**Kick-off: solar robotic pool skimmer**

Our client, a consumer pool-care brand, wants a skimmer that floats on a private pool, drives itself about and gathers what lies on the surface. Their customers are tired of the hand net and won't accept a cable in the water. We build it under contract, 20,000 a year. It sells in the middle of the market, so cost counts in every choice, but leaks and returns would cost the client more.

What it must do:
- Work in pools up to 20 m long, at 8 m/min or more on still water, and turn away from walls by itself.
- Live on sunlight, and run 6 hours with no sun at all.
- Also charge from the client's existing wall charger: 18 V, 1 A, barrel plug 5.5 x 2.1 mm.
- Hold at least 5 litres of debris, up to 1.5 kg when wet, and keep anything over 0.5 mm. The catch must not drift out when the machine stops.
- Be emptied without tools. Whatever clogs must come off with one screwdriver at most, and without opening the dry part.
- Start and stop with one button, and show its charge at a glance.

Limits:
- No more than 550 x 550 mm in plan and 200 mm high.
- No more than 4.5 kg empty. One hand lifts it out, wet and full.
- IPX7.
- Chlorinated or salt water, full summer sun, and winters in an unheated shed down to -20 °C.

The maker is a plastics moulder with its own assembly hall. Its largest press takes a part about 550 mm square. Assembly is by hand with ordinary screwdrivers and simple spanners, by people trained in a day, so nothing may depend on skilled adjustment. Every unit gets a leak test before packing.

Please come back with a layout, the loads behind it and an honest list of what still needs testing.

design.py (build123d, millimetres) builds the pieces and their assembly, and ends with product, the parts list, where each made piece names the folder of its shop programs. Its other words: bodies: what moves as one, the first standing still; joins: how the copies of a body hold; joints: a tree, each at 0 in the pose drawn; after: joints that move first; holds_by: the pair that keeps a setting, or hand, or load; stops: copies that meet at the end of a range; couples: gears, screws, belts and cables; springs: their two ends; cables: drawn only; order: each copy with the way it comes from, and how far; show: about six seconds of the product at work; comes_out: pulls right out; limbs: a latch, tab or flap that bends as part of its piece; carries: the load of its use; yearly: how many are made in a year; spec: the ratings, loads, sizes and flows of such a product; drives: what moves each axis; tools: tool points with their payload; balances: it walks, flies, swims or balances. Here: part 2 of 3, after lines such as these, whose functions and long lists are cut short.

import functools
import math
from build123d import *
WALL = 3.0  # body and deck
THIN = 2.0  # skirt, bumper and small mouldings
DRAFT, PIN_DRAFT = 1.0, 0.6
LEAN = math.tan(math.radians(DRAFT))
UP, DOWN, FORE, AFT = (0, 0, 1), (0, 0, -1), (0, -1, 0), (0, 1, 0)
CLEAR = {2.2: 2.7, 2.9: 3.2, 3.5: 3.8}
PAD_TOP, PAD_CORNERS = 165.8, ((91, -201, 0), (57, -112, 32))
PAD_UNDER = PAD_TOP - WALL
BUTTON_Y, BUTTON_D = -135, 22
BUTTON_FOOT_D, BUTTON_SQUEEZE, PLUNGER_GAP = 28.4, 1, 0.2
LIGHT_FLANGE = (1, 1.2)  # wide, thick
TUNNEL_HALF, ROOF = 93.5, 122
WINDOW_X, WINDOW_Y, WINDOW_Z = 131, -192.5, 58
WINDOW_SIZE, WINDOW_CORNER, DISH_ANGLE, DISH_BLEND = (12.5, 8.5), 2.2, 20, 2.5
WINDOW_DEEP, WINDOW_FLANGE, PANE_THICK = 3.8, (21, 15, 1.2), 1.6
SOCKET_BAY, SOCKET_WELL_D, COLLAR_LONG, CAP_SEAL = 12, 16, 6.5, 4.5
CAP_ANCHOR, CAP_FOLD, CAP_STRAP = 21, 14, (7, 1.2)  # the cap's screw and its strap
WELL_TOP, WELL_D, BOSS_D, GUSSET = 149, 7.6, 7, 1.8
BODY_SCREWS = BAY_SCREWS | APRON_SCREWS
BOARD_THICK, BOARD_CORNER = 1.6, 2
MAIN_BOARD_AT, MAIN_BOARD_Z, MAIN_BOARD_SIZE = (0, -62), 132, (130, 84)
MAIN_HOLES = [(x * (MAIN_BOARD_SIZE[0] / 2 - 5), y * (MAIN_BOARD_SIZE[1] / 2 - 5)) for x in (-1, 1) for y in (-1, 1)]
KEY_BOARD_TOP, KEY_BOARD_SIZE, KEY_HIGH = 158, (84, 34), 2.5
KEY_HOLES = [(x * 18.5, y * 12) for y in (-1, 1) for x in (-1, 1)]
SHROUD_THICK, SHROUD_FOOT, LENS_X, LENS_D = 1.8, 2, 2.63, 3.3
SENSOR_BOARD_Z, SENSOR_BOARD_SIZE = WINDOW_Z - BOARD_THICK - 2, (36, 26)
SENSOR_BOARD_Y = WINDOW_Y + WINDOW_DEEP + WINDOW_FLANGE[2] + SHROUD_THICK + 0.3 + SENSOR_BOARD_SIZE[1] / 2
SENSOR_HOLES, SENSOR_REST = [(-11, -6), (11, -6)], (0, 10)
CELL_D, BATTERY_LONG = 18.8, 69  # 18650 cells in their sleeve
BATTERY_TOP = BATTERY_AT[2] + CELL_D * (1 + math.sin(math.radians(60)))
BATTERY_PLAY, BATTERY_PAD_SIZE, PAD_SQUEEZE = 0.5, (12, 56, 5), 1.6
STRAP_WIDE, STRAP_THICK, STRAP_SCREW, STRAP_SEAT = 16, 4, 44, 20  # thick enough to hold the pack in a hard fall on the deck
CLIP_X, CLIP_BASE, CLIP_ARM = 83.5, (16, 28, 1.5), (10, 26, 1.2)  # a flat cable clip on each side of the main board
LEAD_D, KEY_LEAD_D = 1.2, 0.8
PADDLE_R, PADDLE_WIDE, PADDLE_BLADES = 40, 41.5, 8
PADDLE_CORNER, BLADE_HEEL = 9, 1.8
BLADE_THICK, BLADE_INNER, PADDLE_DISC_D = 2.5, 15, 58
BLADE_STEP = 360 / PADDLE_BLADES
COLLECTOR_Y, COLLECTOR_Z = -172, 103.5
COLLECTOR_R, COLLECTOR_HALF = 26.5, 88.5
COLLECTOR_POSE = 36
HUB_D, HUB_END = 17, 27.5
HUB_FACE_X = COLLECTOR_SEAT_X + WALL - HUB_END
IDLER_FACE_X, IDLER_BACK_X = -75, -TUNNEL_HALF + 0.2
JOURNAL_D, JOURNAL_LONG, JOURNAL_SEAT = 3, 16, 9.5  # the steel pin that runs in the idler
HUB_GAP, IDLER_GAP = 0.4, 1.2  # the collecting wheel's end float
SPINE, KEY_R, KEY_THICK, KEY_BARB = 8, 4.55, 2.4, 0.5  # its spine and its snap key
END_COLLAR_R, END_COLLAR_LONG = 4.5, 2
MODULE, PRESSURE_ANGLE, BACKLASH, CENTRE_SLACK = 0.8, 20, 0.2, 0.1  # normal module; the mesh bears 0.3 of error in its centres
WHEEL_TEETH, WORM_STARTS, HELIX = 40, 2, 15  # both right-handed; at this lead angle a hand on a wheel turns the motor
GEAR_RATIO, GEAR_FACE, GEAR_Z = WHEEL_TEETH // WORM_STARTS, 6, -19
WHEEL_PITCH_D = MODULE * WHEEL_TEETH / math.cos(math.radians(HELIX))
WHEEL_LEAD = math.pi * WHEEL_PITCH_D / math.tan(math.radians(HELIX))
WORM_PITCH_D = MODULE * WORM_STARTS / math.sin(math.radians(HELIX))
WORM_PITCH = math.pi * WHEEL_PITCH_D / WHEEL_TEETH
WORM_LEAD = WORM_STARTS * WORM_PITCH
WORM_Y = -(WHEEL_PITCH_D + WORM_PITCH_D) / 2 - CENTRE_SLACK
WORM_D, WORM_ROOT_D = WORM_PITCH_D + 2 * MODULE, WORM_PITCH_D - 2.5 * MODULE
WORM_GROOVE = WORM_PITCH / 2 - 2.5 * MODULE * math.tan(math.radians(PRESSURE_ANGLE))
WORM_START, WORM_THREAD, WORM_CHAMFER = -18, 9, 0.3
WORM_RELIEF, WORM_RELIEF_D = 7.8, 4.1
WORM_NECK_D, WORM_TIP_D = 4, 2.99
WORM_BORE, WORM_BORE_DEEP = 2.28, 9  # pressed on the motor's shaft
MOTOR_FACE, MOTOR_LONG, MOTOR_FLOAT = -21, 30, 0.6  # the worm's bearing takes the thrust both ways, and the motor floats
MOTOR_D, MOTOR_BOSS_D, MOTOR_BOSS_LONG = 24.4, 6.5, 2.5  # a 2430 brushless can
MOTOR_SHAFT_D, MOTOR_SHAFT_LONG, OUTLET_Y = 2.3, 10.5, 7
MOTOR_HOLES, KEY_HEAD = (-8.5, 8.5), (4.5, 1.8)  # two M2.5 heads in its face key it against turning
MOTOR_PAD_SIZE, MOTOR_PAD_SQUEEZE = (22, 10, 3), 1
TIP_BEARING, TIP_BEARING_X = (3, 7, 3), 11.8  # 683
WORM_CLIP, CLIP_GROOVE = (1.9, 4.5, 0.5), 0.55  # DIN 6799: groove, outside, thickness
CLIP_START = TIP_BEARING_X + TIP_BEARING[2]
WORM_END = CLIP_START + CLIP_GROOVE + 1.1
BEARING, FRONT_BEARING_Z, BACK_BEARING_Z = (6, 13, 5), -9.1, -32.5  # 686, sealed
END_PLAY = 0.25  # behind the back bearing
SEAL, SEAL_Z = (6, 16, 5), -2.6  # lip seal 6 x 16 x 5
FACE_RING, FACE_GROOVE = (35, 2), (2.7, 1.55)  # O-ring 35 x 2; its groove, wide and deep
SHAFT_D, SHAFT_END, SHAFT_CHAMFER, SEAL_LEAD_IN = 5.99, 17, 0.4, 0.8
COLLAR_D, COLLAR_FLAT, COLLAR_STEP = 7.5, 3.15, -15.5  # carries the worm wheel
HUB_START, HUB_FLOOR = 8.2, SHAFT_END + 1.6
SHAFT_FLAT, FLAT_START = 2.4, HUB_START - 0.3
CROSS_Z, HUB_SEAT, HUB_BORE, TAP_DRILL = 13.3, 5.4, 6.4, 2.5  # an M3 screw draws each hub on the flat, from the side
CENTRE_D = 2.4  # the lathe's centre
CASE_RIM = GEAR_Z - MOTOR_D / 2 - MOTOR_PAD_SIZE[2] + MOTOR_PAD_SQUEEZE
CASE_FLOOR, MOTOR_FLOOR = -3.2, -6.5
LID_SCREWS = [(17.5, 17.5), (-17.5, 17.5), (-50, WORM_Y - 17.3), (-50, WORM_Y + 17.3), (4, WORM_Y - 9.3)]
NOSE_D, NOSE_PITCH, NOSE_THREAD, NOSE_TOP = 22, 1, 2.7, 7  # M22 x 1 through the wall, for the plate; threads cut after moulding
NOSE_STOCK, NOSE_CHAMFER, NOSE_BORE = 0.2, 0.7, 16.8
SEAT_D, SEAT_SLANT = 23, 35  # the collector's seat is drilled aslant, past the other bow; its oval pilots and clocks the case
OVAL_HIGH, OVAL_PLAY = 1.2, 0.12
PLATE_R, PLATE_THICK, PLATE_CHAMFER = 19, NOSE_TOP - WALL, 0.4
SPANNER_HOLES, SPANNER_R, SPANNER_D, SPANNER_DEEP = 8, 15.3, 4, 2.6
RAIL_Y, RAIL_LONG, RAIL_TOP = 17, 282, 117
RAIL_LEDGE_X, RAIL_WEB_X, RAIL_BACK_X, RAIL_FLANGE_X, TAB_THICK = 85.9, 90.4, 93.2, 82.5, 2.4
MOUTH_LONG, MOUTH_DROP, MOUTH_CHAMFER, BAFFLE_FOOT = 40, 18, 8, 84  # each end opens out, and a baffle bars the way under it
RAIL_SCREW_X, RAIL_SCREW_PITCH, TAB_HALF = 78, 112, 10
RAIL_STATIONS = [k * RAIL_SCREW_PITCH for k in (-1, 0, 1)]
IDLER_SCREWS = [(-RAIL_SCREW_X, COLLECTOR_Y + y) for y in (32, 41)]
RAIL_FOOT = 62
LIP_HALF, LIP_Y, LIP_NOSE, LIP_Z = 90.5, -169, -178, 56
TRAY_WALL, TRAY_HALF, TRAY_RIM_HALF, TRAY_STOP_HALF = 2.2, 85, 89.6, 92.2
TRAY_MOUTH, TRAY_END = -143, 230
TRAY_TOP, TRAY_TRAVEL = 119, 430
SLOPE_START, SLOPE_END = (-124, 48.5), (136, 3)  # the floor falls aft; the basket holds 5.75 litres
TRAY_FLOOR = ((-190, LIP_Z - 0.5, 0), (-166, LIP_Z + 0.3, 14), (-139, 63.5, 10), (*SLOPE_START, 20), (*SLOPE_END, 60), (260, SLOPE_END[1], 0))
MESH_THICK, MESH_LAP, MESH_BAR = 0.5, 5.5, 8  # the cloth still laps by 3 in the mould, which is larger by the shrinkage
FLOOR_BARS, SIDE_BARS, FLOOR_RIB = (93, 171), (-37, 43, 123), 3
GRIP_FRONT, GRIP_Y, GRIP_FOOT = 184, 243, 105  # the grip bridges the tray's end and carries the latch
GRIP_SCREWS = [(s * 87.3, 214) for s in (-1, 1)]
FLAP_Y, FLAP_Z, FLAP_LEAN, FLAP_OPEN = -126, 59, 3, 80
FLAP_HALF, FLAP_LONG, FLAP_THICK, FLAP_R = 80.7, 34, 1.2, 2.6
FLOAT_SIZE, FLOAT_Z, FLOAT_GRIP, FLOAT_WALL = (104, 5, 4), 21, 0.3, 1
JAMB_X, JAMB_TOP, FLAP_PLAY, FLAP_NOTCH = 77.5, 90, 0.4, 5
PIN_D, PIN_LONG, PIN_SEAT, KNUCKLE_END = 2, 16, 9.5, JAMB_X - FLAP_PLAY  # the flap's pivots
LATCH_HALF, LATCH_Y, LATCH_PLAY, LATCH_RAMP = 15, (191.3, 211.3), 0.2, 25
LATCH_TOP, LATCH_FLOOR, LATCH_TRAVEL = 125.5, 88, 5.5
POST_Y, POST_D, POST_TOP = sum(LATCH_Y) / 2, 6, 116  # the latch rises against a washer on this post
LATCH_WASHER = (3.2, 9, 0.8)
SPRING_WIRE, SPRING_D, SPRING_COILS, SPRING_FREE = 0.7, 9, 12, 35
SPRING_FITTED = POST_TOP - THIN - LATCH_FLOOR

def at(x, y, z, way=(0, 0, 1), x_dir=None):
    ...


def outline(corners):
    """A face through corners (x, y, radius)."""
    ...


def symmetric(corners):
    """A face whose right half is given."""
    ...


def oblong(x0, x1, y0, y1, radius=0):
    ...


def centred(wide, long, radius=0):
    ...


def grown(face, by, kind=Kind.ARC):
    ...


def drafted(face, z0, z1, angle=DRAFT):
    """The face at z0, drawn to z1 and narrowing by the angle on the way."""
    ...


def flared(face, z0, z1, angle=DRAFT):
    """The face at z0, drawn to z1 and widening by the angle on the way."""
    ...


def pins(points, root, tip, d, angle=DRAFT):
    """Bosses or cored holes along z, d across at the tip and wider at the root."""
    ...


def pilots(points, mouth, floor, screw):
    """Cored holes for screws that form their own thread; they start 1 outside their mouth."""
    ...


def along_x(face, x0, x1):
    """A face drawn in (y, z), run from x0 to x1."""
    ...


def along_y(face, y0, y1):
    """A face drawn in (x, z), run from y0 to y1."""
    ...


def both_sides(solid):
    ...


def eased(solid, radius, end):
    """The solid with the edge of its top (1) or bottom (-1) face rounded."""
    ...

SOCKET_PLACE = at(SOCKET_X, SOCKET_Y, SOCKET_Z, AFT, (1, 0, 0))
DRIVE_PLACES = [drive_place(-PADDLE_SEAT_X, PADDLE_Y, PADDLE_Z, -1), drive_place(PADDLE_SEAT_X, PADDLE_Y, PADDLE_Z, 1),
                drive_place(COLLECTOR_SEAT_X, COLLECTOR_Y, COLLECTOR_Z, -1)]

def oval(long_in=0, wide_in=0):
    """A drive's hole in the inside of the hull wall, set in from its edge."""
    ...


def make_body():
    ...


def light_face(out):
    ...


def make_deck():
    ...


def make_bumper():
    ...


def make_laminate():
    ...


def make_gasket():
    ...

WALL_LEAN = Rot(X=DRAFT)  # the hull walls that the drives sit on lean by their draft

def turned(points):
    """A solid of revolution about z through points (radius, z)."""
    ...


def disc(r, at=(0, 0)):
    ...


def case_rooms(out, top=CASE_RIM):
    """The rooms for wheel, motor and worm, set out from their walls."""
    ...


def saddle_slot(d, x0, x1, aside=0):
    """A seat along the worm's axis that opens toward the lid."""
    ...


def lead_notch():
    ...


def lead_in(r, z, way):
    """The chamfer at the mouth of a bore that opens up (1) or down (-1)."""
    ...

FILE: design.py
def moulded_case():
    """The gear case before its nose is turned."""
    centre, seal, top = [(0, 0)], SEAL_Z + SEAL[2], GEAR_Z - 5
    rib = lambda x0, x1, y0, y1, high: drafted(oblong(x0, x1, WORM_Y + y0, WORM_Y + y1), CASE_FLOOR + 0.5, high, 0.55) & Solid.fuse(*case_rooms(THIN / 2))
    with BuildPart() as saddles:
        # for the motor's boss and its two key screws, and for its can
        front, back, half = MOTOR_FACE + MOTOR_FLOAT, MOTOR_FACE - MOTOR_LONG + 4, MOTOR_D / 2 + 1.5
        add([rib(front, front + THIN, -half, half, top), rib(back, back + THIN, -half, half, GEAR_Z + 5)])
        add([saddle_slot(MOTOR_BOSS_D + 0.05, front - 1, front + 3), saddle_slot(MOTOR_D + 0.2, back - 1, back + 3),
             *(saddle_slot(KEY_HEAD[0] + 0.3, front - 1, front + 3, y) for y in MOTOR_HOLES)], mode=Mode.SUBTRACT)
        # two cheeks hold the worm's bearing, with a shoulder on each side of its outer ring
        add(rib(TIP_BEARING_X - 1.6, WORM_END + 1.5, -5.5, 5, top))
        add([flared(oblong(TIP_BEARING_X - 3, WORM_END + 3, WORM_Y - 2.4, WORM_Y + 2.4), 0, CASE_RIM, 0.7),
             saddle_slot(TIP_BEARING[1] + 0.02, TIP_BEARING_X - 0.04, CLIP_START + 0.04)], mode=Mode.SUBTRACT)
    with BuildPart() as case:
        add(case_rooms(THIN))
        add(drafted(oblong(-30, 30, -30, 30), 0, 5, 0).moved(WALL_LEAN), mode=Mode.SUBTRACT)
        add(pins(LID_SCREWS, CASE_RIM, CASE_RIM + 9.7, 5.6))
        add(case_rooms(0, CASE_RIM - 1), mode=Mode.SUBTRACT)
        # the oval pilot, the nose, and the bosses behind them
        slant = math.tan(math.radians(SEAT_SLANT))
        rings = [oval(OVAL_PLAY + z * slant, OVAL_PLAY).outer_wire().translate((0, 0, z)) for z in (-0.5, OVAL_HIGH)]
        add(Solid.make_loft(rings, ruled=True).moved(WALL_LEAN))
        add(pins(centre, -1, NOSE_TOP, NOSE_D + 2 * NOSE_STOCK, PIN_DRAFT) + pins(centre, CASE_FLOOR + 0.5, SEAL_Z - THIN, SEAL[1] + 2 * THIN)
            + pins(centre, CASE_FLOOR, FRONT_BEARING_Z, BEARING[1] + 2 * THIN))
        # seats for seal and bearing
        add(pins(centre, NOSE_TOP + 1, seal, NOSE_BORE) + pins(centre, 5, SEAL_Z, SEAL[1], 0) + pins(centre, 0, -6, 10.5, 0)
            + pins(centre, -12, FRONT_BEARING_Z + BEARING[2], BEARING[1] - 0.04, 0)
            + [lead_in(SEAL[1] / 2, seal, 1), lead_in(BEARING[1] / 2, FRONT_BEARING_Z, -1)], mode=Mode.SUBTRACT)
        # groove for the O-ring on the hull wall
        mean, (wide, deep) = sum(FACE_RING) / 2, FACE_GROOVE
        add(turned([(mean - wide / 2, 1), (mean - wide / 2 + 0.05, -deep), (mean + wide / 2 - 0.05, -deep),
                    (mean + wide / 2, 1)]).moved(WALL_LEAN), mode=Mode.SUBTRACT)
        add(saddles.part)
        # the lid's screws and the way out for the motor's leads
        add([*pilots(LID_SCREWS, CASE_RIM, CASE_RIM + 8.2, 2.2), lead_notch()], mode=Mode.SUBTRACT)
    return case.part


def make_gear_case():
    """Its thread stands square to the face that seals."""
    r, top = NOSE_D / 2, NOSE_TOP + 0.5
    with BuildPart() as case:
        add(moulded_case())
        add(turned([(r, OVAL_HIGH), (r + 1, OVAL_HIGH), (r + 1, top), (r - NOSE_CHAMFER - 0.5, top), (r, NOSE_TOP - NOSE_CHAMFER)]).moved(WALL_LEAN), mode=Mode.SUBTRACT)
    return case.part


def make_gear_lid():
    centre, seat, mouth = [(0, 0)], BACK_BEARING_Z - END_PLAY, BACK_BEARING_Z + BEARING[2]
    rim = lambda out: Solid.fuse(*case_rooms(out)).faces().sort_by(Axis.Z)[0]
    with BuildPart() as lid:
        # a lip all round pilots it in the case
        extrude(rim(-0.07), 1.7, dir=(0, 0, 1))
        chamfer(lid.faces().sort_by(Axis.Z)[-1].edges(), 0.4)
        extrude(rim(-1.6), 1.7, dir=(0, 0, 1), mode=Mode.SUBTRACT)
        extrude(rim(THIN), THIN, dir=(0, 0, -1))
        add(pins(LID_SCREWS, CASE_RIM, CASE_RIM - THIN, 6, 0))
        # the seat of the back bearing, and a tongue over the worm's bearing
        add(pins(centre, CASE_RIM - 1, mouth, BEARING[1] + 2 * THIN))
        add(drafted(oblong(TIP_BEARING_X + 0.3, CLIP_START - 0.3, WORM_Y - 2.8, WORM_Y + 2.8), CASE_RIM - 1, GEAR_Z - TIP_BEARING[1] / 2))
        add([*pins(centre, -20, seat, BEARING[1] + 0.02, 0), *pins(centre, -20, seat - 0.8, 10.5, 0), lead_in(BEARING[1] / 2, mouth, 1)], mode=Mode.SUBTRACT)
        with Locations(*((x, y, CASE_RIM) for x, y in LID_SCREWS)):
            Hole(CLEAR[2.2] / 2, WALL)
    return lid.part


def foam_pad(size):
    with BuildPart() as pad:
        with BuildSketch():
            RectangleRounded(*size[:2], 1.5)
        extrude(amount=size[2])
    return pad.part


def make_motor_pad():
    return foam_pad(MOTOR_PAD_SIZE)


def d_face(d, flat):
    """A round with a flat toward +y."""
    return (disc(d / 2) - oblong(-d, d, flat, d)).face()


def wheel_blank():
    """The worm wheel as moulded: a rim on a web, and a hub that is pressed on the shaft's collar and keyed by its flat."""
    with BuildPart() as blank:
        with BuildSketch(Plane.XY.offset(GEAR_Z)):
            Circle(WHEEL_PITCH_D / 2 + MODULE)
        extrude(amount=GEAR_FACE / 2, both=True)
        for way, hub_end in ((1, COLLAR_STEP), (-1, BACK_BEARING_Z + BEARING[2] + 0.6)):
            with BuildSketch(Plane.XY.offset(GEAR_Z + way * 1.3)):
                Circle(WHEEL_PITCH_D / 2 - 1.25 * MODULE - 1.6)
            extrude(amount=way * GEAR_FACE, mode=Mode.SUBTRACT)
            add(pins([(0, 0)], GEAR_Z, hub_end, COLLAR_D + 2 * THIN))
        with BuildSketch():
            add(d_face(COLLAR_D - 0.09, COLLAR_FLAT))
        extrude(amount=BACK_BEARING_Z, mode=Mode.SUBTRACT)
    return blank.part


def make_worm_wheel():
    """Helical, with a tooth toward the worm in the middle of its face."""
    pitch, slant, reach = WHEEL_PITCH_D / 2, math.radians(HELIX), GEAR_FACE / 2 + 0.5
    base = pitch * math.cos(math.atan(math.tan(math.radians(PRESSURE_ANGLE)) / math.cos(slant)))
    radii = (pitch - 1.25 * MODULE, pitch, pitch + 1.1 * MODULE)
    involute = lambda r: math.tan(math.acos(base / r)) - math.acos(base / r)
    half = [(WORM_PITCH / 2 + BACKLASH) / WHEEL_PITCH_D - involute(pitch) + involute(r) for r in radii]
    twist = 360 * reach / WHEEL_LEAD
    flank = lambda side: [Vector(r, 0, GEAR_Z - reach).rotate(Axis.Z, side * math.degrees(a) - twist) for r, a in zip(radii, half)]
    left, right = flank(1), flank(-1)
    section = Face(Wire([Edge.make_three_point_arc(*left), Edge.make_line(left[2], right[2]), Edge.make_three_point_arc(*right), Edge.make_line(right[0], left[0])]))
    gap = Solid.extrude_linear_with_rotation(section, (0, 0, GEAR_Z - reach), (0, 0, 2 * reach), 2 * twist)
    with BuildPart() as wheel:
        add(wheel_blank())
        add([gap.rotate(Axis.Z, (k + 0.5) * 360 / WHEEL_TEETH - 90) for k in range(WHEEL_TEETH)], mode=Mode.SUBTRACT)
    return wheel.part


def make_worm():
    """Its axis is z, with 0 where it meets the wheel."""
    half, c, clip_end = WORM_THREAD / 2, WORM_CHAMFER, CLIP_START + CLIP_GROOVE
    r, root, relief, neck, tip, clip = (d / 2 for d in (WORM_D, WORM_ROOT_D, WORM_RELIEF_D, WORM_NECK_D, WORM_TIP_D, WORM_CLIP[0]))
    flank = (r + 0.2 - root) * math.tan(math.radians(PRESSURE_ANGLE))
    with BuildSketch(Plane.XZ) as section:
        Polygon((root, -WORM_GROOVE / 2), (r + 0.2, -WORM_GROOVE / 2 - flank), (r + 0.2, WORM_GROOVE / 2 + flank), (root, WORM_GROOVE / 2), align=None)
    groove = sweep(section.sketch, Helix(WORM_LEAD, WORM_LEAD, WORM_PITCH_D / 2), is_frenet=True)
    with BuildPart() as worm:
        with BuildSketch(Plane.XZ):
            Polygon((0, WORM_START), (r - c, WORM_START), (r, WORM_START + c), (r, -half - WORM_RELIEF), (relief, -half - WORM_RELIEF),
                    (relief, -half), (r, -half), (r, half), (neck, half), (neck, TIP_BEARING_X), (tip, TIP_BEARING_X),
                    (tip, CLIP_START), (clip, CLIP_START), (clip, clip_end), (tip, clip_end), (tip, WORM_END - c), (tip - c, WORM_END), (0, WORM_END), align=None)
        revolve(axis=Axis.Z)
        for start in range(WORM_STARTS):
            for k in range(-2, 2):
                add(groove.rotate(Axis.Z, start * 360 / WORM_STARTS).translate((0, 0, k * WORM_LEAD)), mode=Mode.SUBTRACT)
        with Locations(at(0, 0, WORM_START, DOWN)):
            CounterSinkHole(WORM_BORE / 2, WORM_BORE / 2 + c, WORM_BORE_DEEP, 90)
    return worm.part


def make_shaft():
    r, collar, back, c = SHAFT_D / 2, COLLAR_D / 2, BACK_BEARING_Z + BEARING[2], SHAFT_CHAMFER
    with BuildPart() as shaft:
        with BuildSketch(Plane.XZ):
            Polygon((0, BACK_BEARING_Z), (r - c, BACK_BEARING_Z), (r, BACK_BEARING_Z + c), (r, back), (collar - c, back), (collar, back + c),
                    (collar, FRONT_BEARING_Z), (r, FRONT_BEARING_Z), (r, SHAFT_END - SEAL_LEAD_IN), (r - c, SHAFT_END), (0, SHAFT_END), align=None)
        revolve(axis=Axis.Z)
        add(turned([(0, SHAFT_END - CENTRE_D / 2), (CENTRE_D / 2, SHAFT_END), (0, SHAFT_END)]), mode=Mode.SUBTRACT)
        # flats for the wheel outside and the worm wheel
        for flat, start, end in ((SHAFT_FLAT, FLAT_START, SHAFT_END), (COLLAR_FLAT, COLLAR_STEP, back)):
            with BuildSketch(Plane.XY.offset(start)):
                with Locations((0, flat)):
                    Rectangle(COLLAR_D, COLLAR_D, align=(Align.CENTER, Align.MIN))
            extrude(amount=end - start, mode=Mode.SUBTRACT)
        # M3 through the flat, for the hub screw
        with Locations(at(0, SHAFT_FLAT, CROSS_Z, AFT)):
            CounterSinkHole(1.5, 1.65, SHAFT_D, 90)
    return shaft.part


def plate_ring(bore):
    r, lead = bore / 2, NOSE_D / 2 + PLATE_CHAMFER
    with BuildPart() as plate:
        with BuildSketch(Plane.XZ):
            add(outline([(lead, 0, 0), (PLATE_R, 0, 0), (PLATE_R - PLATE_THICK * LEAN, PLATE_THICK, 0.8), (r, PLATE_THICK, 0), (r, lead - r, 0)]))
        revolve(axis=Axis.Z)
        with PolarLocations(SPANNER_R, SPANNER_HOLES):
            add(pins([(0, 0)], PLATE_THICK + 1, PLATE_THICK - SPANNER_DEEP, SPANNER_D), mode=Mode.SUBTRACT)
    return plate.part


def make_drive_plate():
    """A ring nut; z = 0 lies on the hull. It is turned by a flat pin spanner, which has room between the hulls."""
    return plate_ring(NOSE_D)


def hub_screw_hole():
    """The hole and the seat for a hub's screw, along y."""
    return pins([(0, 0)], 1, HUB_SEAT + 1, 3.3, 0)[0].fuse(*pins([(0, 0)], 32, HUB_SEAT, HUB_BORE, PIN_DRAFT)).moved(at(0, 0, CROSS_Z, AFT))


def paddle_slot(out):
    """The slot that a paddle wheel goes onto its shaft by, from below; its end lies on the flat."""
    half = SHAFT_D / 2 + 0.05
    plan = symmetric([(half + out, SHAFT_FLAT + out, 0), (half + out, -SHAFT_D, 0), (half + 0.5 + out, -BLADE_INNER, 0), (half + 0.5 + out, -PADDLE_DISC_D / 2 - 1, 0)])
    return flared(plan, SHAFT_END + 0.3 + out, HUB_START - 1, 0.55)


def make_paddle_wheel():
    root, end, inner, cheek = HUB_START + THIN, HUB_START + PADDLE_WIDE, BLADE_INNER, SHAFT_D / 2 + 2.4
    with BuildPart() as blade:
        add(drafted(oblong(-BLADE_THICK / 2, BLADE_THICK / 2, inner, PADDLE_R + 1), HUB_START, end, 0.6))
        profile = outline([(0, HUB_START, 0), (PADDLE_R, HUB_START, BLADE_HEEL), (PADDLE_R - 0.5, end, PADDLE_CORNER), (0, end, 0)])
        add(along_x(profile, -5, 5), mode=Mode.INTERSECT)
    with BuildPart() as wheel:
        add(pins([(0, 0)], HUB_START, root, PADDLE_DISC_D, 0) + [drafted(oblong(-cheek, cheek, -cheek, HUB_SEAT + 0.2, 2), HUB_START, HUB_FLOOR + 0.7)])
        gusset = outline([(4, HUB_START + 1, 0), (inner + 2, HUB_START + 1, 0), (inner + 2, HUB_FLOOR + 8, 0), (4, HUB_FLOOR - 1.5, 0)])
        web = along_x(gusset, -5, 5) & drafted(oblong(-1.1, 1.1, 0, 20), HUB_START, end, 0.6)
        # the slot and the screw lie between blades, whose webs are left out
        add([blade.part.rotate(Axis.Z, (k + 0.5) * BLADE_STEP) for k in range(PADDLE_BLADES)]
            + [web.rotate(Axis.Z, (k + 0.5) * BLADE_STEP) for k in range(PADDLE_BLADES) if k % (PADDLE_BLADES // 2) in (1, 2)])
        add([paddle_slot(0), hub_screw_hole()], mode=Mode.SUBTRACT)
    return wheel.part


def make_drive_hub():
    """The driven bearing of the collecting wheel: the wheel's key snaps into its fork from the side."""
    centre = [(0, 0)]
    with BuildPart() as hub:
        with BuildSketch(Plane.XZ):
            Polygon((0, HUB_START), (HUB_D / 2 - 0.2, HUB_START), (HUB_D / 2, HUB_FLOOR), (HUB_D / 2 - 0.15, HUB_END), (0, HUB_END), align=None)
        revolve(axis=Axis.Z)
        # cored round the shaft's socket, but for the screw's seat
        add(pins(centre, HUB_START - 1, SHAFT_END - 0.4, HUB_D - 3.8, 0.6)[0]
            - [*pins(centre, SHAFT_END, HUB_START - 2, SHAFT_D + 3.4, 0.6), drafted(oblong(-4.6, 4.6, 0, 12), SHAFT_END, HUB_START - 2, 0.6)], mode=Mode.SUBTRACT)
        add([flared(d_face(SHAFT_D + 0.06, SHAFT_FLAT), SHAFT_END + 0.2, HUB_START - 1, 0.55), lead_in(SHAFT_D / 2 + 0.1, HUB_START, -1), hub_screw_hole()], mode=Mode.SUBTRACT)
        # two stiff jaws and the slot between them carry the torque; its mouth is chamfered
        slot = KEY_THICK / 2 + 0.12
        way_in = symmetric([(slot, -12, 0), (slot, -KEY_R - 1.15, 0), (slot + 1.3, -KEY_R + 0.9, 0), (slot + 1.3, 1, 0)]).rotate(Axis.Z, -90)
        add(pins(centre, HUB_END + 1, HUB_FLOOR, 2 * KEY_R + 0.2, 0.55), mode=Mode.SUBTRACT)
        add([flared(face, HUB_FLOOR, HUB_END + 1, 0.55) for face in (oblong(0.2, 12, -12, 12), way_in)], mode=Mode.SUBTRACT)
        # two sprung fingers shut behind the key: a long ramp in, a short one out
        barb, back = KEY_R - KEY_BARB - 0.06, KEY_R + 1.15
        plan = outline([(1.3, back, 0), (4.6, back, 0), (4.6, KEY_R + 0.25, 0), (2.6, barb, 0), (2.1, barb, 0), (1.3, KEY_R, 0)])
        finger = drafted(plan, HUB_FLOOR, HUB_END, 0.55)
        add([finger, finger.mirror(Plane.XZ)])
    return hub.part


def journal_seat():
    """The hole in the collecting wheel that its pin is pressed into."""
    return Solid.make_cylinder(JOURNAL_D / 2 - 0.04, JOURNAL_SEAT + 1, Plane.YZ.offset(IDLER_FACE_X + IDLER_GAP - 1))


def make_collecting_wheel():
    """Its axis is x; the blades stand upright."""
    left, right, notch = IDLER_FACE_X + IDLER_GAP, HUB_FACE_X - HUB_GAP, HUB_D / 2 + 0.9
    idle_end = [(-COLLECTOR_HALF, COLLECTOR_R, 1.5), (-COLLECTOR_HALF, notch, 0), (left, notch, 1)]
    driven_end = [(right, notch + 1.5, 1), (COLLECTOR_HALF, notch + 1.5, 0), (COLLECTOR_HALF, COLLECTOR_R, 1.5)]
    corners = idle_end + [(x, -z, r) for x, z, r in idle_end[::-1] + driven_end[::-1]] + driven_end
    with BuildPart() as wheel:
        add(along_y(outline(corners), -KEY_THICK / 2, KEY_THICK / 2))
        # a spine along the axis, which runs on into the hub's slot
        spine = oblong(left + 0.2, right + 5.8, -KEY_THICK / 2, KEY_THICK / 2)
        half = drafted(spine, 0, SPINE, 0.6)
        half = half.chamfer(0.6, None, half.faces().sort_by(Axis.Z)[-1].edges().filter_by(Axis.X)).moved(Plane.XZ.location)
        add([half, half.mirror(Plane.XZ)])
        # a collar beside each hub
        add([turned([(0, 0), (END_COLLAR_R, 0.05), (END_COLLAR_R, END_COLLAR_LONG - 0.05), (0, END_COLLAR_LONG)]).moved(Plane.YZ.offset(x).location)
             for x in (left + 0.2, right - END_COLLAR_LONG)])
        # the key, and the boss for the pin
        add(Solid.make_cylinder(KEY_R, 4.9, Plane.YZ.offset(right - 1)) & drafted(oblong(0, 100, -KEY_THICK / 2, KEY_THICK / 2), -10, 10, 0))
        add(Solid.make_cylinder(JOURNAL_D / 2 + THIN, JOURNAL_SEAT + THIN, Plane.YZ.offset(left)))
        add(journal_seat(), mode=Mode.SUBTRACT)
    return wheel.part


def make_idler():
    """The static bearing of the collecting wheel. Its axis is z, with 0 at the hull wall; y is up and x points astern."""
    centre, face, roof = [(0, 0)], IDLER_FACE_X - IDLER_BACK_X, ROOF - COLLECTOR_Z
    screws = [y - COLLECTOR_Y for _, y in IDLER_SCREWS]
    x0, x1, reach = screws[0] - 4.5, screws[1] + 4.5, -RAIL_SCREW_X - IDLER_BACK_X
    with BuildPart() as idler:
        add(drafted(outline([(-2, -7, 0), (x1, roof - 9, 3), (x1, roof, 0), (-2, roof, 3)]), 0, 2.8, 0))
        add(eased(pins(centre, 0, face, HUB_D - 0.3)[0], 1, 1))
        add(drafted(oblong(x0, x1, roof - TAB_THICK - 0.14, roof), 0, reach + 4.5, 0.5))
        slots = [drafted(outline([(x - 1.55, 10, 0), (x + 1.55, 10, 0), (x + 1.7, 30, 0), (x - 1.7, 30, 0)]), 0, 6, 0) for x in screws]
        add([slot.rotate(Axis.X, 90).translate((0, roof + 2, reach - 11.6)) for slot in slots], mode=Mode.SUBTRACT)
        add(along_x(outline([(roof - 2.6, -1, 0), (roof + 1, -1, 0), (roof + 1, 2.6, 0)]), -10, 60), mode=Mode.SUBTRACT)  # clears the tunnel's corner
        add(pins(centre, -1, face - THIN, HUB_D - 4.3)[0] - pins(centre, face, face - 9.5, JOURNAL_D + 4.2)[0], mode=Mode.SUBTRACT)
        # the bore is bell-mouthed, so that the wheel swings out of the hub and draws off by hand
        bore = JOURNAL_D / 2 + 0.13
        add(turned([(0, face - 7.5), (bore, face - 7.5), (bore + 0.04, face - 3.2), (bore + 0.8, face), (0, face)]), mode=Mode.SUBTRACT)
    return idler.part


# ---------------------------------------------------------------- tray, rails, flap and latch
def make_rail():
    """One for each side: a channel for the tray's rim, unbroken from end to end. x runs outward from the tunnel's middle."""
    half, thick, flange = RAIL_LONG / 2, TAB_THICK, ROOF - TAB_THICK - 0.1
    knee, low, rise = half - MOUTH_LONG, RAIL_TOP - MOUTH_DROP, MOUTH_DROP / MOUTH_LONG
    inward = lambda face, x: drafted(face, RAIL_WEB_X + 0.5, x, 0.55).moved(Plane.YZ.location)
    baffle = half - MOUTH_CHAMFER
    with BuildPart() as rail:
        # the web, with a plate at each end that centres the tray's lip
        add(along_x(symmetric([(knee - 12, RAIL_TOP - thick - 1, 10), (half - 26, RAIL_FOOT, 4), (half, RAIL_FOOT, 0), (half, ROOF, 0)]), RAIL_WEB_X, RAIL_BACK_X))
        # the ledge, which falls away at each end over its baffle
        under = lambda y: (y, low - thick - 0.2 + (half - y) * rise, 0)
        add(inward(symmetric([(knee, RAIL_TOP + 0.03, 0), (half, low, 0), under(half), under(baffle), (baffle, BAFFLE_FOOT, 0), (baffle - thick, BAFFLE_FOOT, 0),
                              under(baffle - thick), (knee - 0.5, RAIL_TOP - thick, 0)]), RAIL_LEDGE_X))
        # the flange that keeps the tray down, ramped at each end, and its slotted screw tabs
        add(inward(symmetric([(half - 14, flange, 0), (half, ROOF - 1.1, 0), (half, ROOF, 0)]), RAIL_FLANGE_X))
        add([inward(oblong(y - TAB_HALF, y + TAB_HALF, flange, ROOF), RAIL_SCREW_X - 5) for y in RAIL_STATIONS])
        r = CLEAR[2.9] / 2
        slot = outline([(RAIL_SCREW_X + r + 0.3, -r, r - 0.05), (RAIL_SCREW_X + r + 0.3, r, r - 0.05), (RAIL_SCREW_X - 6, r + 0.1, 0), (RAIL_SCREW_X - 6, -r - 0.1, 0)])
        add([drafted(slot, flange - 1, ROOF + 1, 0).translate((0, y, 0)) for y in RAIL_STATIONS], mode=Mode.SUBTRACT)
        # lead-ins for the tray's walls and lip
        for end in (-1, 1):
            chamfer_face = lambda x0, x1: outline([(x0, end * baffle, 0), (x1, end * half, 0), (x1, end * (half + 1), 0), (80, end * (half + 1), 0), (80, end * baffle, 0)])
            add([drafted(chamfer_face(RAIL_LEDGE_X, RAIL_WEB_X - 1), BAFFLE_FOOT, RAIL_TOP, 0),
                 drafted(chamfer_face(RAIL_WEB_X, RAIL_BACK_X - 1), RAIL_FOOT - 1, BAFFLE_FOOT - 1, 0)], mode=Mode.SUBTRACT)
        corner = outline([(RAIL_BACK_X - 1.6, ROOF + 0.3, 0), (RAIL_BACK_X + 0.3, ROOF + 0.3, 0), (RAIL_BACK_X + 0.3, ROOF - 1.4, 0)])
        add(along_y(corner, -half, half), mode=Mode.SUBTRACT)  # clears the tunnel's corner
    return rail.part


def under_tray(depth):
    """All that lies under the tray's floor, to a depth in it."""
    floor = outline([*TRAY_FLOOR, (260, -20, 0), (-190, -20, 0)])
    return along_x(grown(floor, depth), -120, 120)


def tray_room(depth, top=TRAY_TOP):
    """The tray's basket and funnel, to a depth in its wall."""
    plan = symmetric([(LIP_HALF, -200, 0), (LIP_HALF, LIP_Y + 2, 8), (TRAY_HALF, TRAY_MOUTH - 0.5, 4), (TRAY_HALF, TRAY_END, 12)])
    out = (top - TRAY_TOP) * LEAN - depth
    return drafted(grown(plan, out), top, 0).cut(under_tray(depth), drafted(oblong(-100, 100, -210, -188), -10, 150, 0))


def tray_front():
    """What is cut away at the tray's mouth: ahead of the curved lip, and round the collecting wheel."""
    radius = (LIP_HALF ** 2 + (LIP_Y - LIP_NOSE) ** 2) / (2 * (LIP_Y - LIP_NOSE))
    ahead = drafted(oblong(-110, 110, -215, -160), 40, 130, 0) - drafted(disc(radius, (0, LIP_NOSE + radius - 0.3)), 39, 131)
    above = along_x(outline([(-215, 72, 0), (LIP_Y - 1, 73, 0), (TRAY_MOUTH - 0.6, 79, 3), (TRAY_MOUTH + 0.2, 131, 0), (-215, 131, 0)]), -110, 110)
    return [ahead, above]


def wall_x(z):
    """The inside of the tray's side wall."""
    return TRAY_HALF - TRAY_WALL - (TRAY_TOP - z) * LEAN


SLOPE = math.degrees(math.atan2(SLOPE_END[1] - SLOPE_START[1], SLOPE_END[0] - SLOPE_START[0]))
# Each mesh lies in its own plane, on the inside of a wall, with z into the wall
FLOOR_MESH_PLACE = Pos(0, *SLOPE_START) * Rot(X=SLOPE) * Pos(Z=TRAY_WALL) * Rot(Y=180)

SIDE_MESH_PLACES = [Pos(wall_x(0), 0, 0) * Rot(Y=DRAFT) * Plane.YZ.location, Pos(-wall_x(0), 0, 0) * Rot(Y=-DRAFT) * Plane.YZ.location * Pos(Z=-MESH_THICK)]
BACK_MESH_PLACE = Pos(0, TRAY_END - TRAY_HALF + wall_x(0), 0) * Rot(X=-DRAFT) * Plane.XZ.location * Pos(Z=-MESH_THICK)


def floor_mesh_face():
    return oblong(-75, 75, 14, 250, 6)


def side_mesh_face():
    floor = lambda y: SLOPE_START[1] + (y - SLOPE_START[0]) * math.tan(math.radians(SLOPE)) + 9
    return outline([(-117, floor(-117), 6), (SLOPE_END[0], floor(SLOPE_END[0]), 6), (204, floor(SLOPE_END[0]), 6), (204, 111, 6), (-117, 111, 6)])


def back_mesh_face():
    return oblong(-64, 64, 12, 100, 6)


def tray_windows():
    """The windows behind the meshes, each with the way that its steel leaves."""
    def panes(face, xs, ys):
        bars = [oblong(x - MESH_BAR / 2, x + MESH_BAR / 2, -400, 400) for x in xs] + [oblong(-400, 400, y - MESH_BAR / 2, y + MESH_BAR / 2) for y in ys]
        return (grown(face, -MESH_LAP) - bars).faces()
    windows = [(Solid.extrude(f.moved(FLOOR_MESH_PLACE * Pos(Z=MESH_THICK / 2)), (0, 0, -6)), (0, 0, -1)) for f in panes(floor_mesh_face(), [0], FLOOR_BARS)]
    for side, place in zip((1, -1), SIDE_MESH_PLACES):
        windows += [(Solid.extrude(f.moved(place * Pos(Z=MESH_THICK / 2)), (side * 6, 0, 0)), (side, 0, 0)) for f in panes(side_mesh_face(), SIDE_BARS, [])]
    return windows + [(Solid.extrude(f.moved(BACK_MESH_PLACE * Pos(Z=MESH_THICK / 2)), (0, 6, 0)), (0, 1, 0)) for f in panes(back_mesh_face(), [0], [])]


def mesh(face):
    with BuildPart() as cloth:
        extrude(face, MESH_THICK, dir=(0, 0, 1))
    return cloth.part


def make_floor_mesh():
    return mesh(floor_mesh_face())


def make_side_mesh():
    return mesh(side_mesh_face())


def make_back_mesh():
    return mesh(back_mesh_face())


def tray_meshes():
    return [FLOOR_MESH_PLACE * make_floor_mesh(), *(place * make_side_mesh() for place in SIDE_MESH_PLACES), BACK_MESH_PLACE * make_back_mesh()]


def flap_pin_holes():
    return [(Solid.make_cylinder(PIN_D / 2 + 0.15, 12, Plane((s * (JAMB_X - 1), FLAP_Y, FLAP_Z), z_dir=(s, 0, 0))), (s, 0, 0)) for s in (-1, 1)]


def flap_jamb():
    """At each side of the mouth: the jamb that the flap shuts against, and a cheek that bears its pin and that it opens on."""
    hinge, rest = Pos(FLAP_Y, FLAP_Z), lambda reach: Vector(0, reach).rotate(Axis.Z, FLAP_LEAN - FLAP_OPEN)
    face = lambda z: -FLAP_THICK / math.cos(math.radians(FLAP_LEAN)) - z * math.tan(math.radians(FLAP_LEAN))
    top, foot = JAMB_TOP - FLAP_Z, -16
    jamb = outline([(face(top), top, 0), (face(top) - 1.3, top, 0), (face(top) - 1.8, foot, 0), (face(foot), foot, 0)]).moved(hinge)
    near, far = rest(FLAP_NOTCH - 1.4), rest(FLAP_NOTCH + 4)
    cheek = outline([(-2.5, foot, 0), (-2.5, 3, 0), (2.6, 3, 1.5), (near.X, near.Y, 0), (far.X, far.Y, 0), (far.X + 0.3, foot, 0)]).moved(hinge)
    across = lambda wide: drafted(oblong(JAMB_X - 0.15, JAMB_X + wide, -150, -100), FLAP_Z + foot, JAMB_TOP + 1, 0.55)
    return (along_x(jamb, 70, 90) & across(12)).fuse(along_x(cheek, 70, 90) & across(THIN + 0.15)) & tray_room(TRAY_WALL / 2)


def flap_sill():
    """The ridge that raises the floor to 0.34 from the foot of the shut flap, so that grit stays in."""
    ridge = outline([(-4.8, -0.86, 0), (0.3, -3.3, 0), (0.4, -6.8, 0), (-4.8, -2.2, 0)]).moved(Pos(FLAP_Y, FLAP_Z))
    return along_x(ridge, -JAMB_X - 1, JAMB_X + 1)


def latch_face(out):
    return oblong(-LATCH_HALF - out, LATCH_HALF + out, LATCH_Y[0] - out, LATCH_Y[1] + out, 3 + out)


def make_tray():
    stop = RAIL_Y + RAIL_LONG / 2
    with BuildPart() as tray:
        add(tray_room(0))
        # the rim that runs on the rails and stops against their ends; the grip takes its place at the stern
        rim = [(TRAY_RIM_HALF - 2, TRAY_MOUTH - 2, 0), (TRAY_RIM_HALF, TRAY_MOUTH + 8, 0), (TRAY_RIM_HALF, stop, 0), (TRAY_STOP_HALF, stop, 0),
               (TRAY_STOP_HALF, GRIP_Y, 0)]
        add(drafted(symmetric(rim), RAIL_TOP, TRAY_TOP, 0))
        add(pins(GRIP_SCREWS, RAIL_TOP, RAIL_TOP - 10.5, 5.8))
        add([tray_room(TRAY_WALL, TRAY_TOP + 2), drafted(oblong(-100, 100, GRIP_FRONT - 0.3, 260), RAIL_TOP, ROOF, 0)], mode=Mode.SUBTRACT)
        add(pilots(GRIP_SCREWS, RAIL_TOP, RAIL_TOP - 8.5, 2.9), mode=Mode.SUBTRACT)
        # ribs under the bars of the floor
        keel = along_y(outline([(-1.2, 1, 0), (-1, -FLOOR_RIB, 0), (1, -FLOOR_RIB, 0), (1.2, 1, 0)]), 6, 258).moved(Pos(0, *SLOPE_START) * Rot(X=SLOPE))
        ends = outline([(SLOPE_START[0] + 7, 70, 0), (SLOPE_START[0] + 8, 0, 0), (SLOPE_END[0] - 21, 0, 0), (SLOPE_END[0] - 20, 70, 0)])
        bars = [(FLOOR_MESH_PLACE * Pos(0, y, TRAY_WALL)).position for y in FLOOR_BARS]
        add([keel & along_x(ends, -5, 5), *(drafted(oblong(-80, 80, p.Y - 1.2, p.Y + 1.2), p.Z + 1, p.Z - FLOOR_RIB, 2) for p in bars)])
        add(both_sides(flap_jamb()))
        add(flap_sill())
        # the rim's nose is ramped
        add(along_x(outline([(TRAY_MOUTH - 1, TRAY_TOP - 0.9, 0), (TRAY_MOUTH + 9, TRAY_TOP + 0.1, 0), (TRAY_MOUTH - 1, TRAY_TOP + 1, 0)]), -100, 100), mode=Mode.SUBTRACT)
        add(tray_front() + [solid for solid, _ in tray_windows() + flap_pin_holes()] + tray_meshes(), mode=Mode.SUBTRACT)
    return tray.part


def make_grip():
    post, inside = [(0, POST_Y)], wall_x(GRIP_FOOT) - 0.5
    with BuildPart() as grip:
        add(drafted(symmetric([(TRAY_STOP_HALF, GRIP_FRONT, 0), (TRAY_STOP_HALF, GRIP_Y, 25)]), RAIL_TOP, TRAY_TOP, 0))
        # a flange that stiffens it and sets it between the walls, and the lip for the fingers
        add([drafted(face, RAIL_TOP, GRIP_FOOT) for face in (oblong(-inside, inside, GRIP_FRONT, GRIP_FRONT + 2.2), oblong(-55, 55, GRIP_Y - 2.2, GRIP_Y))])
        # the latch's well, its drains and its post
        add(flared(latch_face(LATCH_PLAY + THIN), LATCH_FLOOR - THIN, RAIL_TOP + 1, 0.6))
        add(flared(latch_face(LATCH_PLAY), LATCH_FLOOR, TRAY_TOP + 1, 0.6), mode=Mode.SUBTRACT)
        add(pins(post, LATCH_FLOOR - 1, POST_TOP, POST_D, 0.55))
        add(pilots(post, POST_TOP, POST_TOP - 9.7, 2.9) + pins(post, LATCH_FLOOR - 3, POST_TOP - 11.7, 2.6), mode=Mode.SUBTRACT)
        add(pins([(s * 10, POST_Y) for s in (-1, 1)], LATCH_FLOOR + 1, LATCH_FLOOR - 3, 3, 0), mode=Mode.SUBTRACT)
        with Locations(*((x, y, TRAY_TOP) for x, y in GRIP_SCREWS)):
            Hole(CLEAR[2.9] / 2)
    return grip.part


def flap_pin_seats():
    return [(Solid.make_cylinder(PIN_D / 2 - 0.04, PIN_SEAT + 1, Plane((s * (KNUCKLE_END + 1), 0, 0), z_dir=(-s, 0, 0))), (s, 0, 0)) for s in (-1, 1)]


def make_flap():
    """Its hinge is x, and the leaf stands just ahead of it: dry, its weight keeps it shut; afloat, the foam on its back shuts it."""
    knuckle, (long, wide, _) = KNUCKLE_END - PIN_SEAT - THIN, FLOAT_SIZE
    aft = lambda face, deep: drafted(face, 0, -deep, 0).moved(Plane.XZ.location)
    with BuildPart() as flap:
        add(along_y(symmetric([(KNUCKLE_END, -2.2, 0), (KNUCKLE_END, FLAP_NOTCH, 0), (FLAP_HALF, FLAP_NOTCH, 0), (FLAP_HALF, FLAP_LONG, 2)]), -FLAP_THICK, 0))
        # a bead along the hinge, a knuckle at each end, and the pocket that grips the float
        add([aft(centred(2 * knuckle + 2, FLAP_THICK), 2.4), *both_sides(Solid.make_cylinder(FLAP_R, KNUCKLE_END - knuckle, Plane.YZ.offset(knuckle)))])
        pocket_face = centred(long, wide - FLOAT_GRIP, 1.5).translate((0, FLOAT_Z, 0))
        add(aft(grown(pocket_face, FLOAT_WALL), 3) - aft(pocket_face, 3))
        add([solid for solid, _ in flap_pin_seats()], mode=Mode.SUBTRACT)
    return flap.part


def make_flap_float():
    return foam_pad(FLOAT_SIZE)


def over_latch(depth):
    """All that lies over the latch's top and its ramp, to a depth in them."""
    front, top = LATCH_Y[0] - 1, LATCH_TOP - depth
    knee = front + (LATCH_TOP - TRAY_TOP) / math.tan(math.radians(LATCH_RAMP))
    return along_x(outline([(front - 60, TRAY_TOP - depth, 0), (front, TRAY_TOP - depth, 0), (knee, top, 0), (300, top, 0), (300, 200, 0), (front - 60, 200, 0)]), -80, 80)


def make_latch():
    """Its sides have the draft of the well, and lie along it."""
    foot, post = LATCH_FLOOR + LATCH_TRAVEL, [(0, POST_Y)]
    with BuildPart() as latch:
        add(flared(latch_face(0.05), foot, LATCH_TOP + 1, 0.6))
        add(drafted(latch_face(-1.35), foot - 1, LATCH_TOP, 0.6) - over_latch(THIN), mode=Mode.SUBTRACT)
        # a cup: the washer lies in it and the spring under it
        add(pins(post, LATCH_TOP, POST_TOP - THIN, LATCH_WASHER[1] + 4.2))
        add([over_latch(0), *pins(post, LATCH_TOP + 1, POST_TOP, LATCH_WASHER[1] + 0.9), *pins(post, LATCH_TOP, foot, POST_D + 0.9, 0)], mode=Mode.SUBTRACT)
    return latch.part


def make_latch_spring():
    with BuildPart() as spring:
        with BuildSketch():
            Circle(SPRING_D / 2)
            Circle(SPRING_D / 2 - SPRING_WIRE, mode=Mode.SUBTRACT)
        extrude(amount=SPRING_FITTED)
    return spring.part


# ---------------------------------------------------------------- controls, windows and boards
def make_button():
    """A silicone key; z = 0 is its board. The foot is squeezed between board and deck."""
    r, top, shoulder = BUTTON_D / 2 - 0.1, PAD_TOP - KEY_BOARD_TOP + 0.4, PAD_UNDER - KEY_BOARD_TOP + BUTTON_SQUEEZE
    foot, tip = BUTTON_FOOT_D / 2, KEY_HIGH + PLUNGER_GAP
    with BuildPart() as button:
        with BuildSketch(Plane.XZ):
            add(outline([(0, top, 0), (r, top, 0.8), (r, shoulder, 0), (foot - 0.1, shoulder, 0.4), (foot, 0, 0), (r + 0.8, 0, 0),
                         (r + 0.6, shoulder - 1.6, 0.5), (r - 1.3, shoulder - 1.4, 0.5), (r - 1.4, top - 1.2, 0.5), (2, top - 1.2, 0.5),
                         (1.8, tip, 0), (0, tip, 0)]))
        revolve(axis=Axis.Z)
    return button.part


def make_light():
    """A light guide; z = 0 is the underside of the pad."""
    with BuildPart() as light:
        extrude(light_face(0), WALL, dir=(0, 0, 1))
        extrude(light_face(LIGHT_FLANGE[0]), LIGHT_FLANGE[1], dir=(0, 0, -1))
        extrude(light_face(-0.1), 3, dir=(0, 0, -1))
    return light.part


def make_window():
    """z = 0 is its face, and z points out of the bow. Its flange is bonded, and the shroud backs it."""
    wide, high = WINDOW_SIZE
    with BuildPart() as window:
        with BuildSketch():
            RectangleRounded(wide - 0.2, high - 0.2, WINDOW_CORNER - 0.1)
        extrude(amount=-WINDOW_DEEP, taper=-0.6)
        chamfer(window.faces().sort_by(Axis.Z)[-1].edges(), 0.3)
        with BuildSketch(Plane.XY.offset(-WINDOW_DEEP)):
            RectangleRounded(*WINDOW_FLANGE[:2], 2.5)
        extrude(amount=-WINDOW_FLANGE[2])
        with BuildSketch(Plane.XY.offset(-PANE_THICK)):
            RectangleRounded(wide - 2.5, high - 2.5, 1)
        extrude(amount=-WINDOW_DEEP, taper=-0.6, mode=Mode.SUBTRACT)
    return window.part


def make_sensor_shroud():
    """In the window's frame: a plate behind the flange, a septum between emitter and receiver, and two feet that the board's screws clamp."""
    front = -WINDOW_DEEP - WINDOW_FLANGE[2]
    back, floor, (side, aft) = front - SHROUD_THICK, SENSOR_BOARD_Z - WINDOW_Z, SENSOR_HOLES[1]
    screw, r = WINDOW_Y - SENSOR_BOARD_Y - aft, CLEAR[2.2] / 2
    with BuildPart() as shroud:
        add(drafted(symmetric([(side + 3.5, floor - SHROUD_FOOT - 0.04, 0), (side + 3.5, WINDOW_FLANGE[1] / 2, 3)]), front, back, 0))
        add(drafted(centred(1.2, WINDOW_SIZE[1] - 2.8), front, -PANE_THICK - 0.05))
        add(both_sides(drafted(oblong(side - 3.5, side + 3.5, floor - SHROUD_FOOT - 0.04, floor + 0.04), back, screw - 3, 0.55)))
        slot = outline([(side - r, screw + r + 0.6, r - 0.05), (side + r, screw + r + 0.6, r - 0.05), (side + r + 0.1, screw - 4, 0), (side - r - 0.1, screw - 4, 0)])
        add(both_sides(along_y(slot, -10, 0)) + pins([(-LENS_X, 0), (LENS_X, 0)], front + 1, back - 1, LENS_D, 0), mode=Mode.SUBTRACT)
    return shroud.part


def make_port_cap():
    """A plug for the charge socket's well, on a strap that is screwed to the hull; z = 0 is the well's floor."""
    r, (wide, thick) = SOCKET_WELL_D / 2, CAP_STRAP
    with BuildPart() as cap:
        with BuildSketch(Plane.XZ):
            Polygon((r - 1.6, 2.6), (r - 0.3, 2.6), (r + 0.45, CAP_SEAL - 0.6), (r + 0.45, CAP_SEAL), (r, COLLAR_LONG), (r + 1.8, COLLAR_LONG),
                    (r + 1.8, COLLAR_LONG + THIN), (0, COLLAR_LONG + THIN), (0, COLLAR_LONG), (r - 1.7, COLLAR_LONG), align=None)
        revolve(axis=Axis.Z)
        with BuildSketch(Plane.XY.offset(COLLAR_LONG)):
            with Locations((0, CAP_ANCHOR / 2)):
                SlotCenterToCenter(CAP_ANCHOR, wide, rotation=90)
            with Locations((0, CAP_ANCHOR)):
                Circle(1.5, mode=Mode.SUBTRACT)
        extrude(amount=thick)
        # the tab that pulls it out
        with BuildSketch(Plane.XY.offset(COLLAR_LONG + THIN)):
            with Locations((0, -4)):
                RectangleRounded(8, 2.4, 1)
        extrude(amount=7, taper=DRAFT)
        fillet(cap.faces().sort_by(Axis.Z)[-1].edges(), 0.6)
    return cap.part


def strap_arch():
    """The inside of the strap, which squeezes the pad on the pack."""
    end = BATTERY_LONG / 2 + BATTERY_PLAY
    return [(end, BATTERY_TOP + BATTERY_PAD_SIZE[2] - PAD_SQUEEZE - STRAP_SEAT, 0.5), (end + 0.6, 0, STRAP_THICK + 0.5), (STRAP_SCREW + 5, 0, 0)]


def make_battery_strap():
    """z = 0 is its feet; it lies along y."""
    end, top, _ = strap_arch()[0]
    thick = STRAP_THICK
    half = [*strap_arch(), (STRAP_SCREW + 5, thick, 0), (end + 0.6 + thick, thick, 0.5), (end + thick, top + thick, thick + 0.5)]
    with BuildPart() as strap:
        add(along_x(symmetric(half), -STRAP_WIDE, STRAP_WIDE))
        add(drafted(oblong(-STRAP_WIDE / 2, STRAP_WIDE / 2, -60, 60), -1, top + thick + 2), mode=Mode.INTERSECT)
        with GridLocations(0, 2 * STRAP_SCREW, 1, 2):
            Hole(CLEAR[2.9] / 2)
    return strap.part


def make_battery_pad():
    return foam_pad(BATTERY_PAD_SIZE)


def board(size, holes, d):
    with BuildPart() as bare:
        with BuildSketch():
            RectangleRounded(*size, BOARD_CORNER)
            with Locations(*holes):
                Circle(d / 2, mode=Mode.SUBTRACT)
        extrude(amount=BOARD_THICK)
    return bare.part


def make_main_board():
    return board(MAIN_BOARD_SIZE, MAIN_HOLES, CLEAR[2.9])


def make_key_board():
    return board(KEY_BOARD_SIZE, KEY_HOLES, CLEAR[2.2])


def make_sensor_board():
    return board(SENSOR_BOARD_SIZE, SENSOR_HOLES, CLEAR[2.2])


# ---------------------------------------------------------------- bought parts
def recessed(solid, top, wide):
    """A screw head with its cross recess."""
    arm = drafted(oblong(-wide / 2, wide / 2, -wide / 9, wide / 9), top - wide * 0.45, top + 1, 0)
    return Part() + solid.cut(arm, arm.rotate(Axis.Z, 90))


def tapping_screw(d, long):
    head, high = {2.2: (4.2, 1.83), 2.9: (5.5, 2.41), 3.5: (6.6, 2.9)}[d]
    return recessed(turned([(0, -long), (0.1 * d, -long), (d / 2, -long + 0.8 * d), (d / 2, 0), (head / 2, 0), (head / 2, 0.58 * high),
                            (0.33 * head, high), (0, high)]), high, d)


def make_hub_screw():
    return recessed(turned([(0, -8), (1.15, -8), (1.5, -7.64), (1.5, 0), (2.8, 0), (2.8, 1.08), (2.4, 1.9), (1.6, 2.4), (0, 2.4)]), 2.4, 3)


def tube(bore, outside, z0, z1):
    return Part() + turned([(bore / 2, z0), (outside / 2, z0), (outside / 2, z1), (bore / 2, z1)])


def bearing_rings(bore, outside, wide):
    """The outer ring carries the seals, which lie a little under its faces."""
    land, seal = bore + 0.315 * (outside - bore), (bore + 0.65 * (outside - bore)) / 2
    r = land / 2 + 0.05
    return tube(bore, land, 0, wide), Part() + turned([(r, 0.15), (seal, 0.15), (seal, 0), (outside / 2, 0), (outside / 2, wide), (seal, wide), (seal, wide - 0.15), (r, wide - 0.15)])


def o_ring(bore, cord):
    return Part() + Solid.make_torus((bore + cord) / 2, cord / 2)


def make_lip_seal():
    bore, outside, wide = SEAL
    r, big = bore / 2, outside / 2
    return Part() + turned([(r + 0.6, 0), (big + 0.13, 0), (big + 0.13, wide), (big - 1.3, wide), (big - 1.3, 1.3), (r + 1.6, 1.3), (r + 1.6, 4.2),
                            (r + 0.7, 4.2), (r - 0.1, 3.3), (r + 0.6, 2), (r + 0.6, 1.2), (r - 0.05, 0.4)])


def make_motor():
    """A round can with its driver inside; its shaft is z, its face z = 0."""
    with BuildPart() as motor:
        with BuildSketch():
            Circle(MOTOR_D / 2)
        extrude(amount=-MOTOR_LONG)
        chamfer(motor.edges().filter_by(GeomType.CIRCLE), 0.5)
        add(pins([(0, 0)], 0, MOTOR_BOSS_LONG, MOTOR_BOSS_D, 0))
        add(pins([(0, 0)], 3, -MOTOR_LONG + 4, MOTOR_SHAFT_D + 0.06, 0) + pins([(x, 0) for x in MOTOR_HOLES], 1, -5, 2.5, 0), mode=Mode.SUBTRACT)
    return motor.part


def make_key_screw():
    head, high = KEY_HEAD
    return recessed(turned([(0, -4), (1.25, -4), (1.25, 0), (head / 2, 0), (head / 2, high), (0, high)]), high, 2.5)


def make_worm_clip():
    groove, outside, thick = WORM_CLIP
    with BuildPart() as clip:
        with BuildSketch():
            Circle(outside / 2)
            Circle(groove / 2, mode=Mode.SUBTRACT)
            Rectangle(outside, 0.85 * groove, align=(Align.MIN, Align.CENTER), mode=Mode.SUBTRACT)
        extrude(amount=thick)
    return clip.part


def make_motor_shaft():
    return Part() + pins([(0, 0)], MOTOR_SHAFT_LONG, -MOTOR_LONG + 4.05, MOTOR_SHAFT_D, 0)


def make_battery():
    """Three 18650 cells in a sleeve, lying along y on z = 0."""
    r = CELL_D / 2
    cells = Face(Wire.make_polygon([(-r, r), (r, r), (0, r + CELL_D * math.sin(math.radians(60)))]))
    pack = along_y(grown(cells, r), -BATTERY_LONG / 2, BATTERY_LONG / 2)
    return Part() + pack.fillet(1.5, [e for f in pack.faces().filter_by(Axis.Y) for e in f.edges()])


def make_socket():
    """Sealed inside; for a 5.5 x 2.1 barrel plug."""
    return Part() + turned([(0, -13), (3.25, -13), (3.25, -8), (4, -8), (4, 0), (6, 0), (6, 2), (2.85, 2), (2.85, -7), (1, -7), (1, 0.5), (0, 0.5)])


def make_socket_nut():
    with BuildPart() as nut:
        with BuildSketch():
            RegularPolygon(6.5, 6, major_radius=False)
            Circle(4, mode=Mode.SUBTRACT)
        extrude(amount=4)
    return nut.part


def make_cable_clip():
    """Its arm lies along y and presses the leads on the base."""
    (wide, long, thick), base = CLIP_ARM, CLIP_BASE[2]
    with BuildPart() as clip:
        extrude(centred(*CLIP_BASE[:2], 1.5), base, dir=(0, 0, 1))
        add(drafted(centred(wide, long), base, base + LEAD_D + thick, 0))
        add(drafted(oblong(-wide, wide, -long, long / 2 - 2), base, base + LEAD_D, 0), mode=Mode.SUBTRACT)
    return clip.part


def rod(d, long):
    return Part() + pins([(0, 0)], 0, long, d, 0)


# ---------------------------------------------------------------- where the pieces sit
WORM_PLACE = at(0, WORM_Y, GEAR_Z, (1, 0, 0), (0, -1, 0))
MOTOR_PLACE = WORM_PLACE * Pos(Z=MOTOR_FACE)
PLATE_PLACES = [place * WALL_LEAN * Pos(Z=WALL) for place in DRIVE_PLACES]
BEARING_PLACES = [place * Pos(Z=z) for place in DRIVE_PLACES for z in (FRONT_BEARING_Z, BACK_BEARING_Z)]
# Each shaft with its wheel and its worm, as they stand: the hub screws look down, where a driver reaches them
SHAFT_TURNS = (180 + BLADE_STEP / 2, 180 + BLADE_STEP / 2, 180 + COLLECTOR_POSE)
SHAFT_PLACES = [place * Rot(Z=turn) for place, turn in zip(DRIVE_PLACES, SHAFT_TURNS)]
WORM_PLACES = [place * WORM_PLACE * Rot(Z=-turn * GEAR_RATIO) for place, turn in zip(DRIVE_PLACES, SHAFT_TURNS)]
FLAP_PLACE = Pos(0, FLAP_Y, FLAP_Z) * Rot(X=FLAP_LEAN)
CAP_SEAT = SOCKET_PLACE * Pos(0, CAP_ANCHOR, COLLAR_LONG + CAP_STRAP[1] - 0.2)
COLLECTOR_PLACE = Pos(0, COLLECTOR_Y, COLLECTOR_Z) * Rot(X=-COLLECTOR_POSE)
IDLER_PLACE = at(IDLER_BACK_X, COLLECTOR_Y, COLLECTOR_Z, (1, 0, 0), (0, 1, 0))

if __name__ == "__main__":
    case, lid, worm, wheel, shaft, plate = make_gear_case(), make_gear_lid(), make_worm(), make_worm_wheel(), make_shaft(), make_drive_plate()
    motor, motor_shaft, seal, face_ring = make_motor(), make_motor_shaft(), make_lip_seal(), o_ring(*FACE_RING)
    key_screw, worm_clip, motor_pad, shroud = make_key_screw(), make_worm_clip(), make_motor_pad(), make_sensor_shroud()
    (inner_ring, outer_ring), (tip_inner, tip_outer) = bearing_rings(*BEARING), bearing_rings(*TIP_BEARING)
    paddle, rail, light, window, sensor = make_paddle_wheel(), make_rail(), make_light(), make_window(), make_sensor_board()
    side_mesh, clip, pin = make_side_mesh(), make_cable_clip(), rod(PIN_D, PIN_LONG)
    body_screw, screw, short_screw, lid_screw, board_screw = (tapping_screw(*size) for size in ((3.5, 13), (2.9, 9.5), (2.9, 6.5), (2.2, 9.5), (2.2, 6.5)))
    hub_screw = make_hub_screw()
    assembly = Compound(children=[
        Location() * make_body(),  # Body-1
        Location() * make_deck(),  # Deck-1
        Location() * make_bumper(),  # Bumper-1
        Location() * make_laminate(),  # Solar laminate-1
        Location() * make_gasket(),  # Body gasket-1
        *[at(x, y, WELL_TOP - WALL, DOWN) * body_screw for x, y in BODY_SCREWS],  # Body screw
        *[place * case for place in DRIVE_PLACES],  # Gear case
        *[place * lid for place in DRIVE_PLACES],  # Gear lid
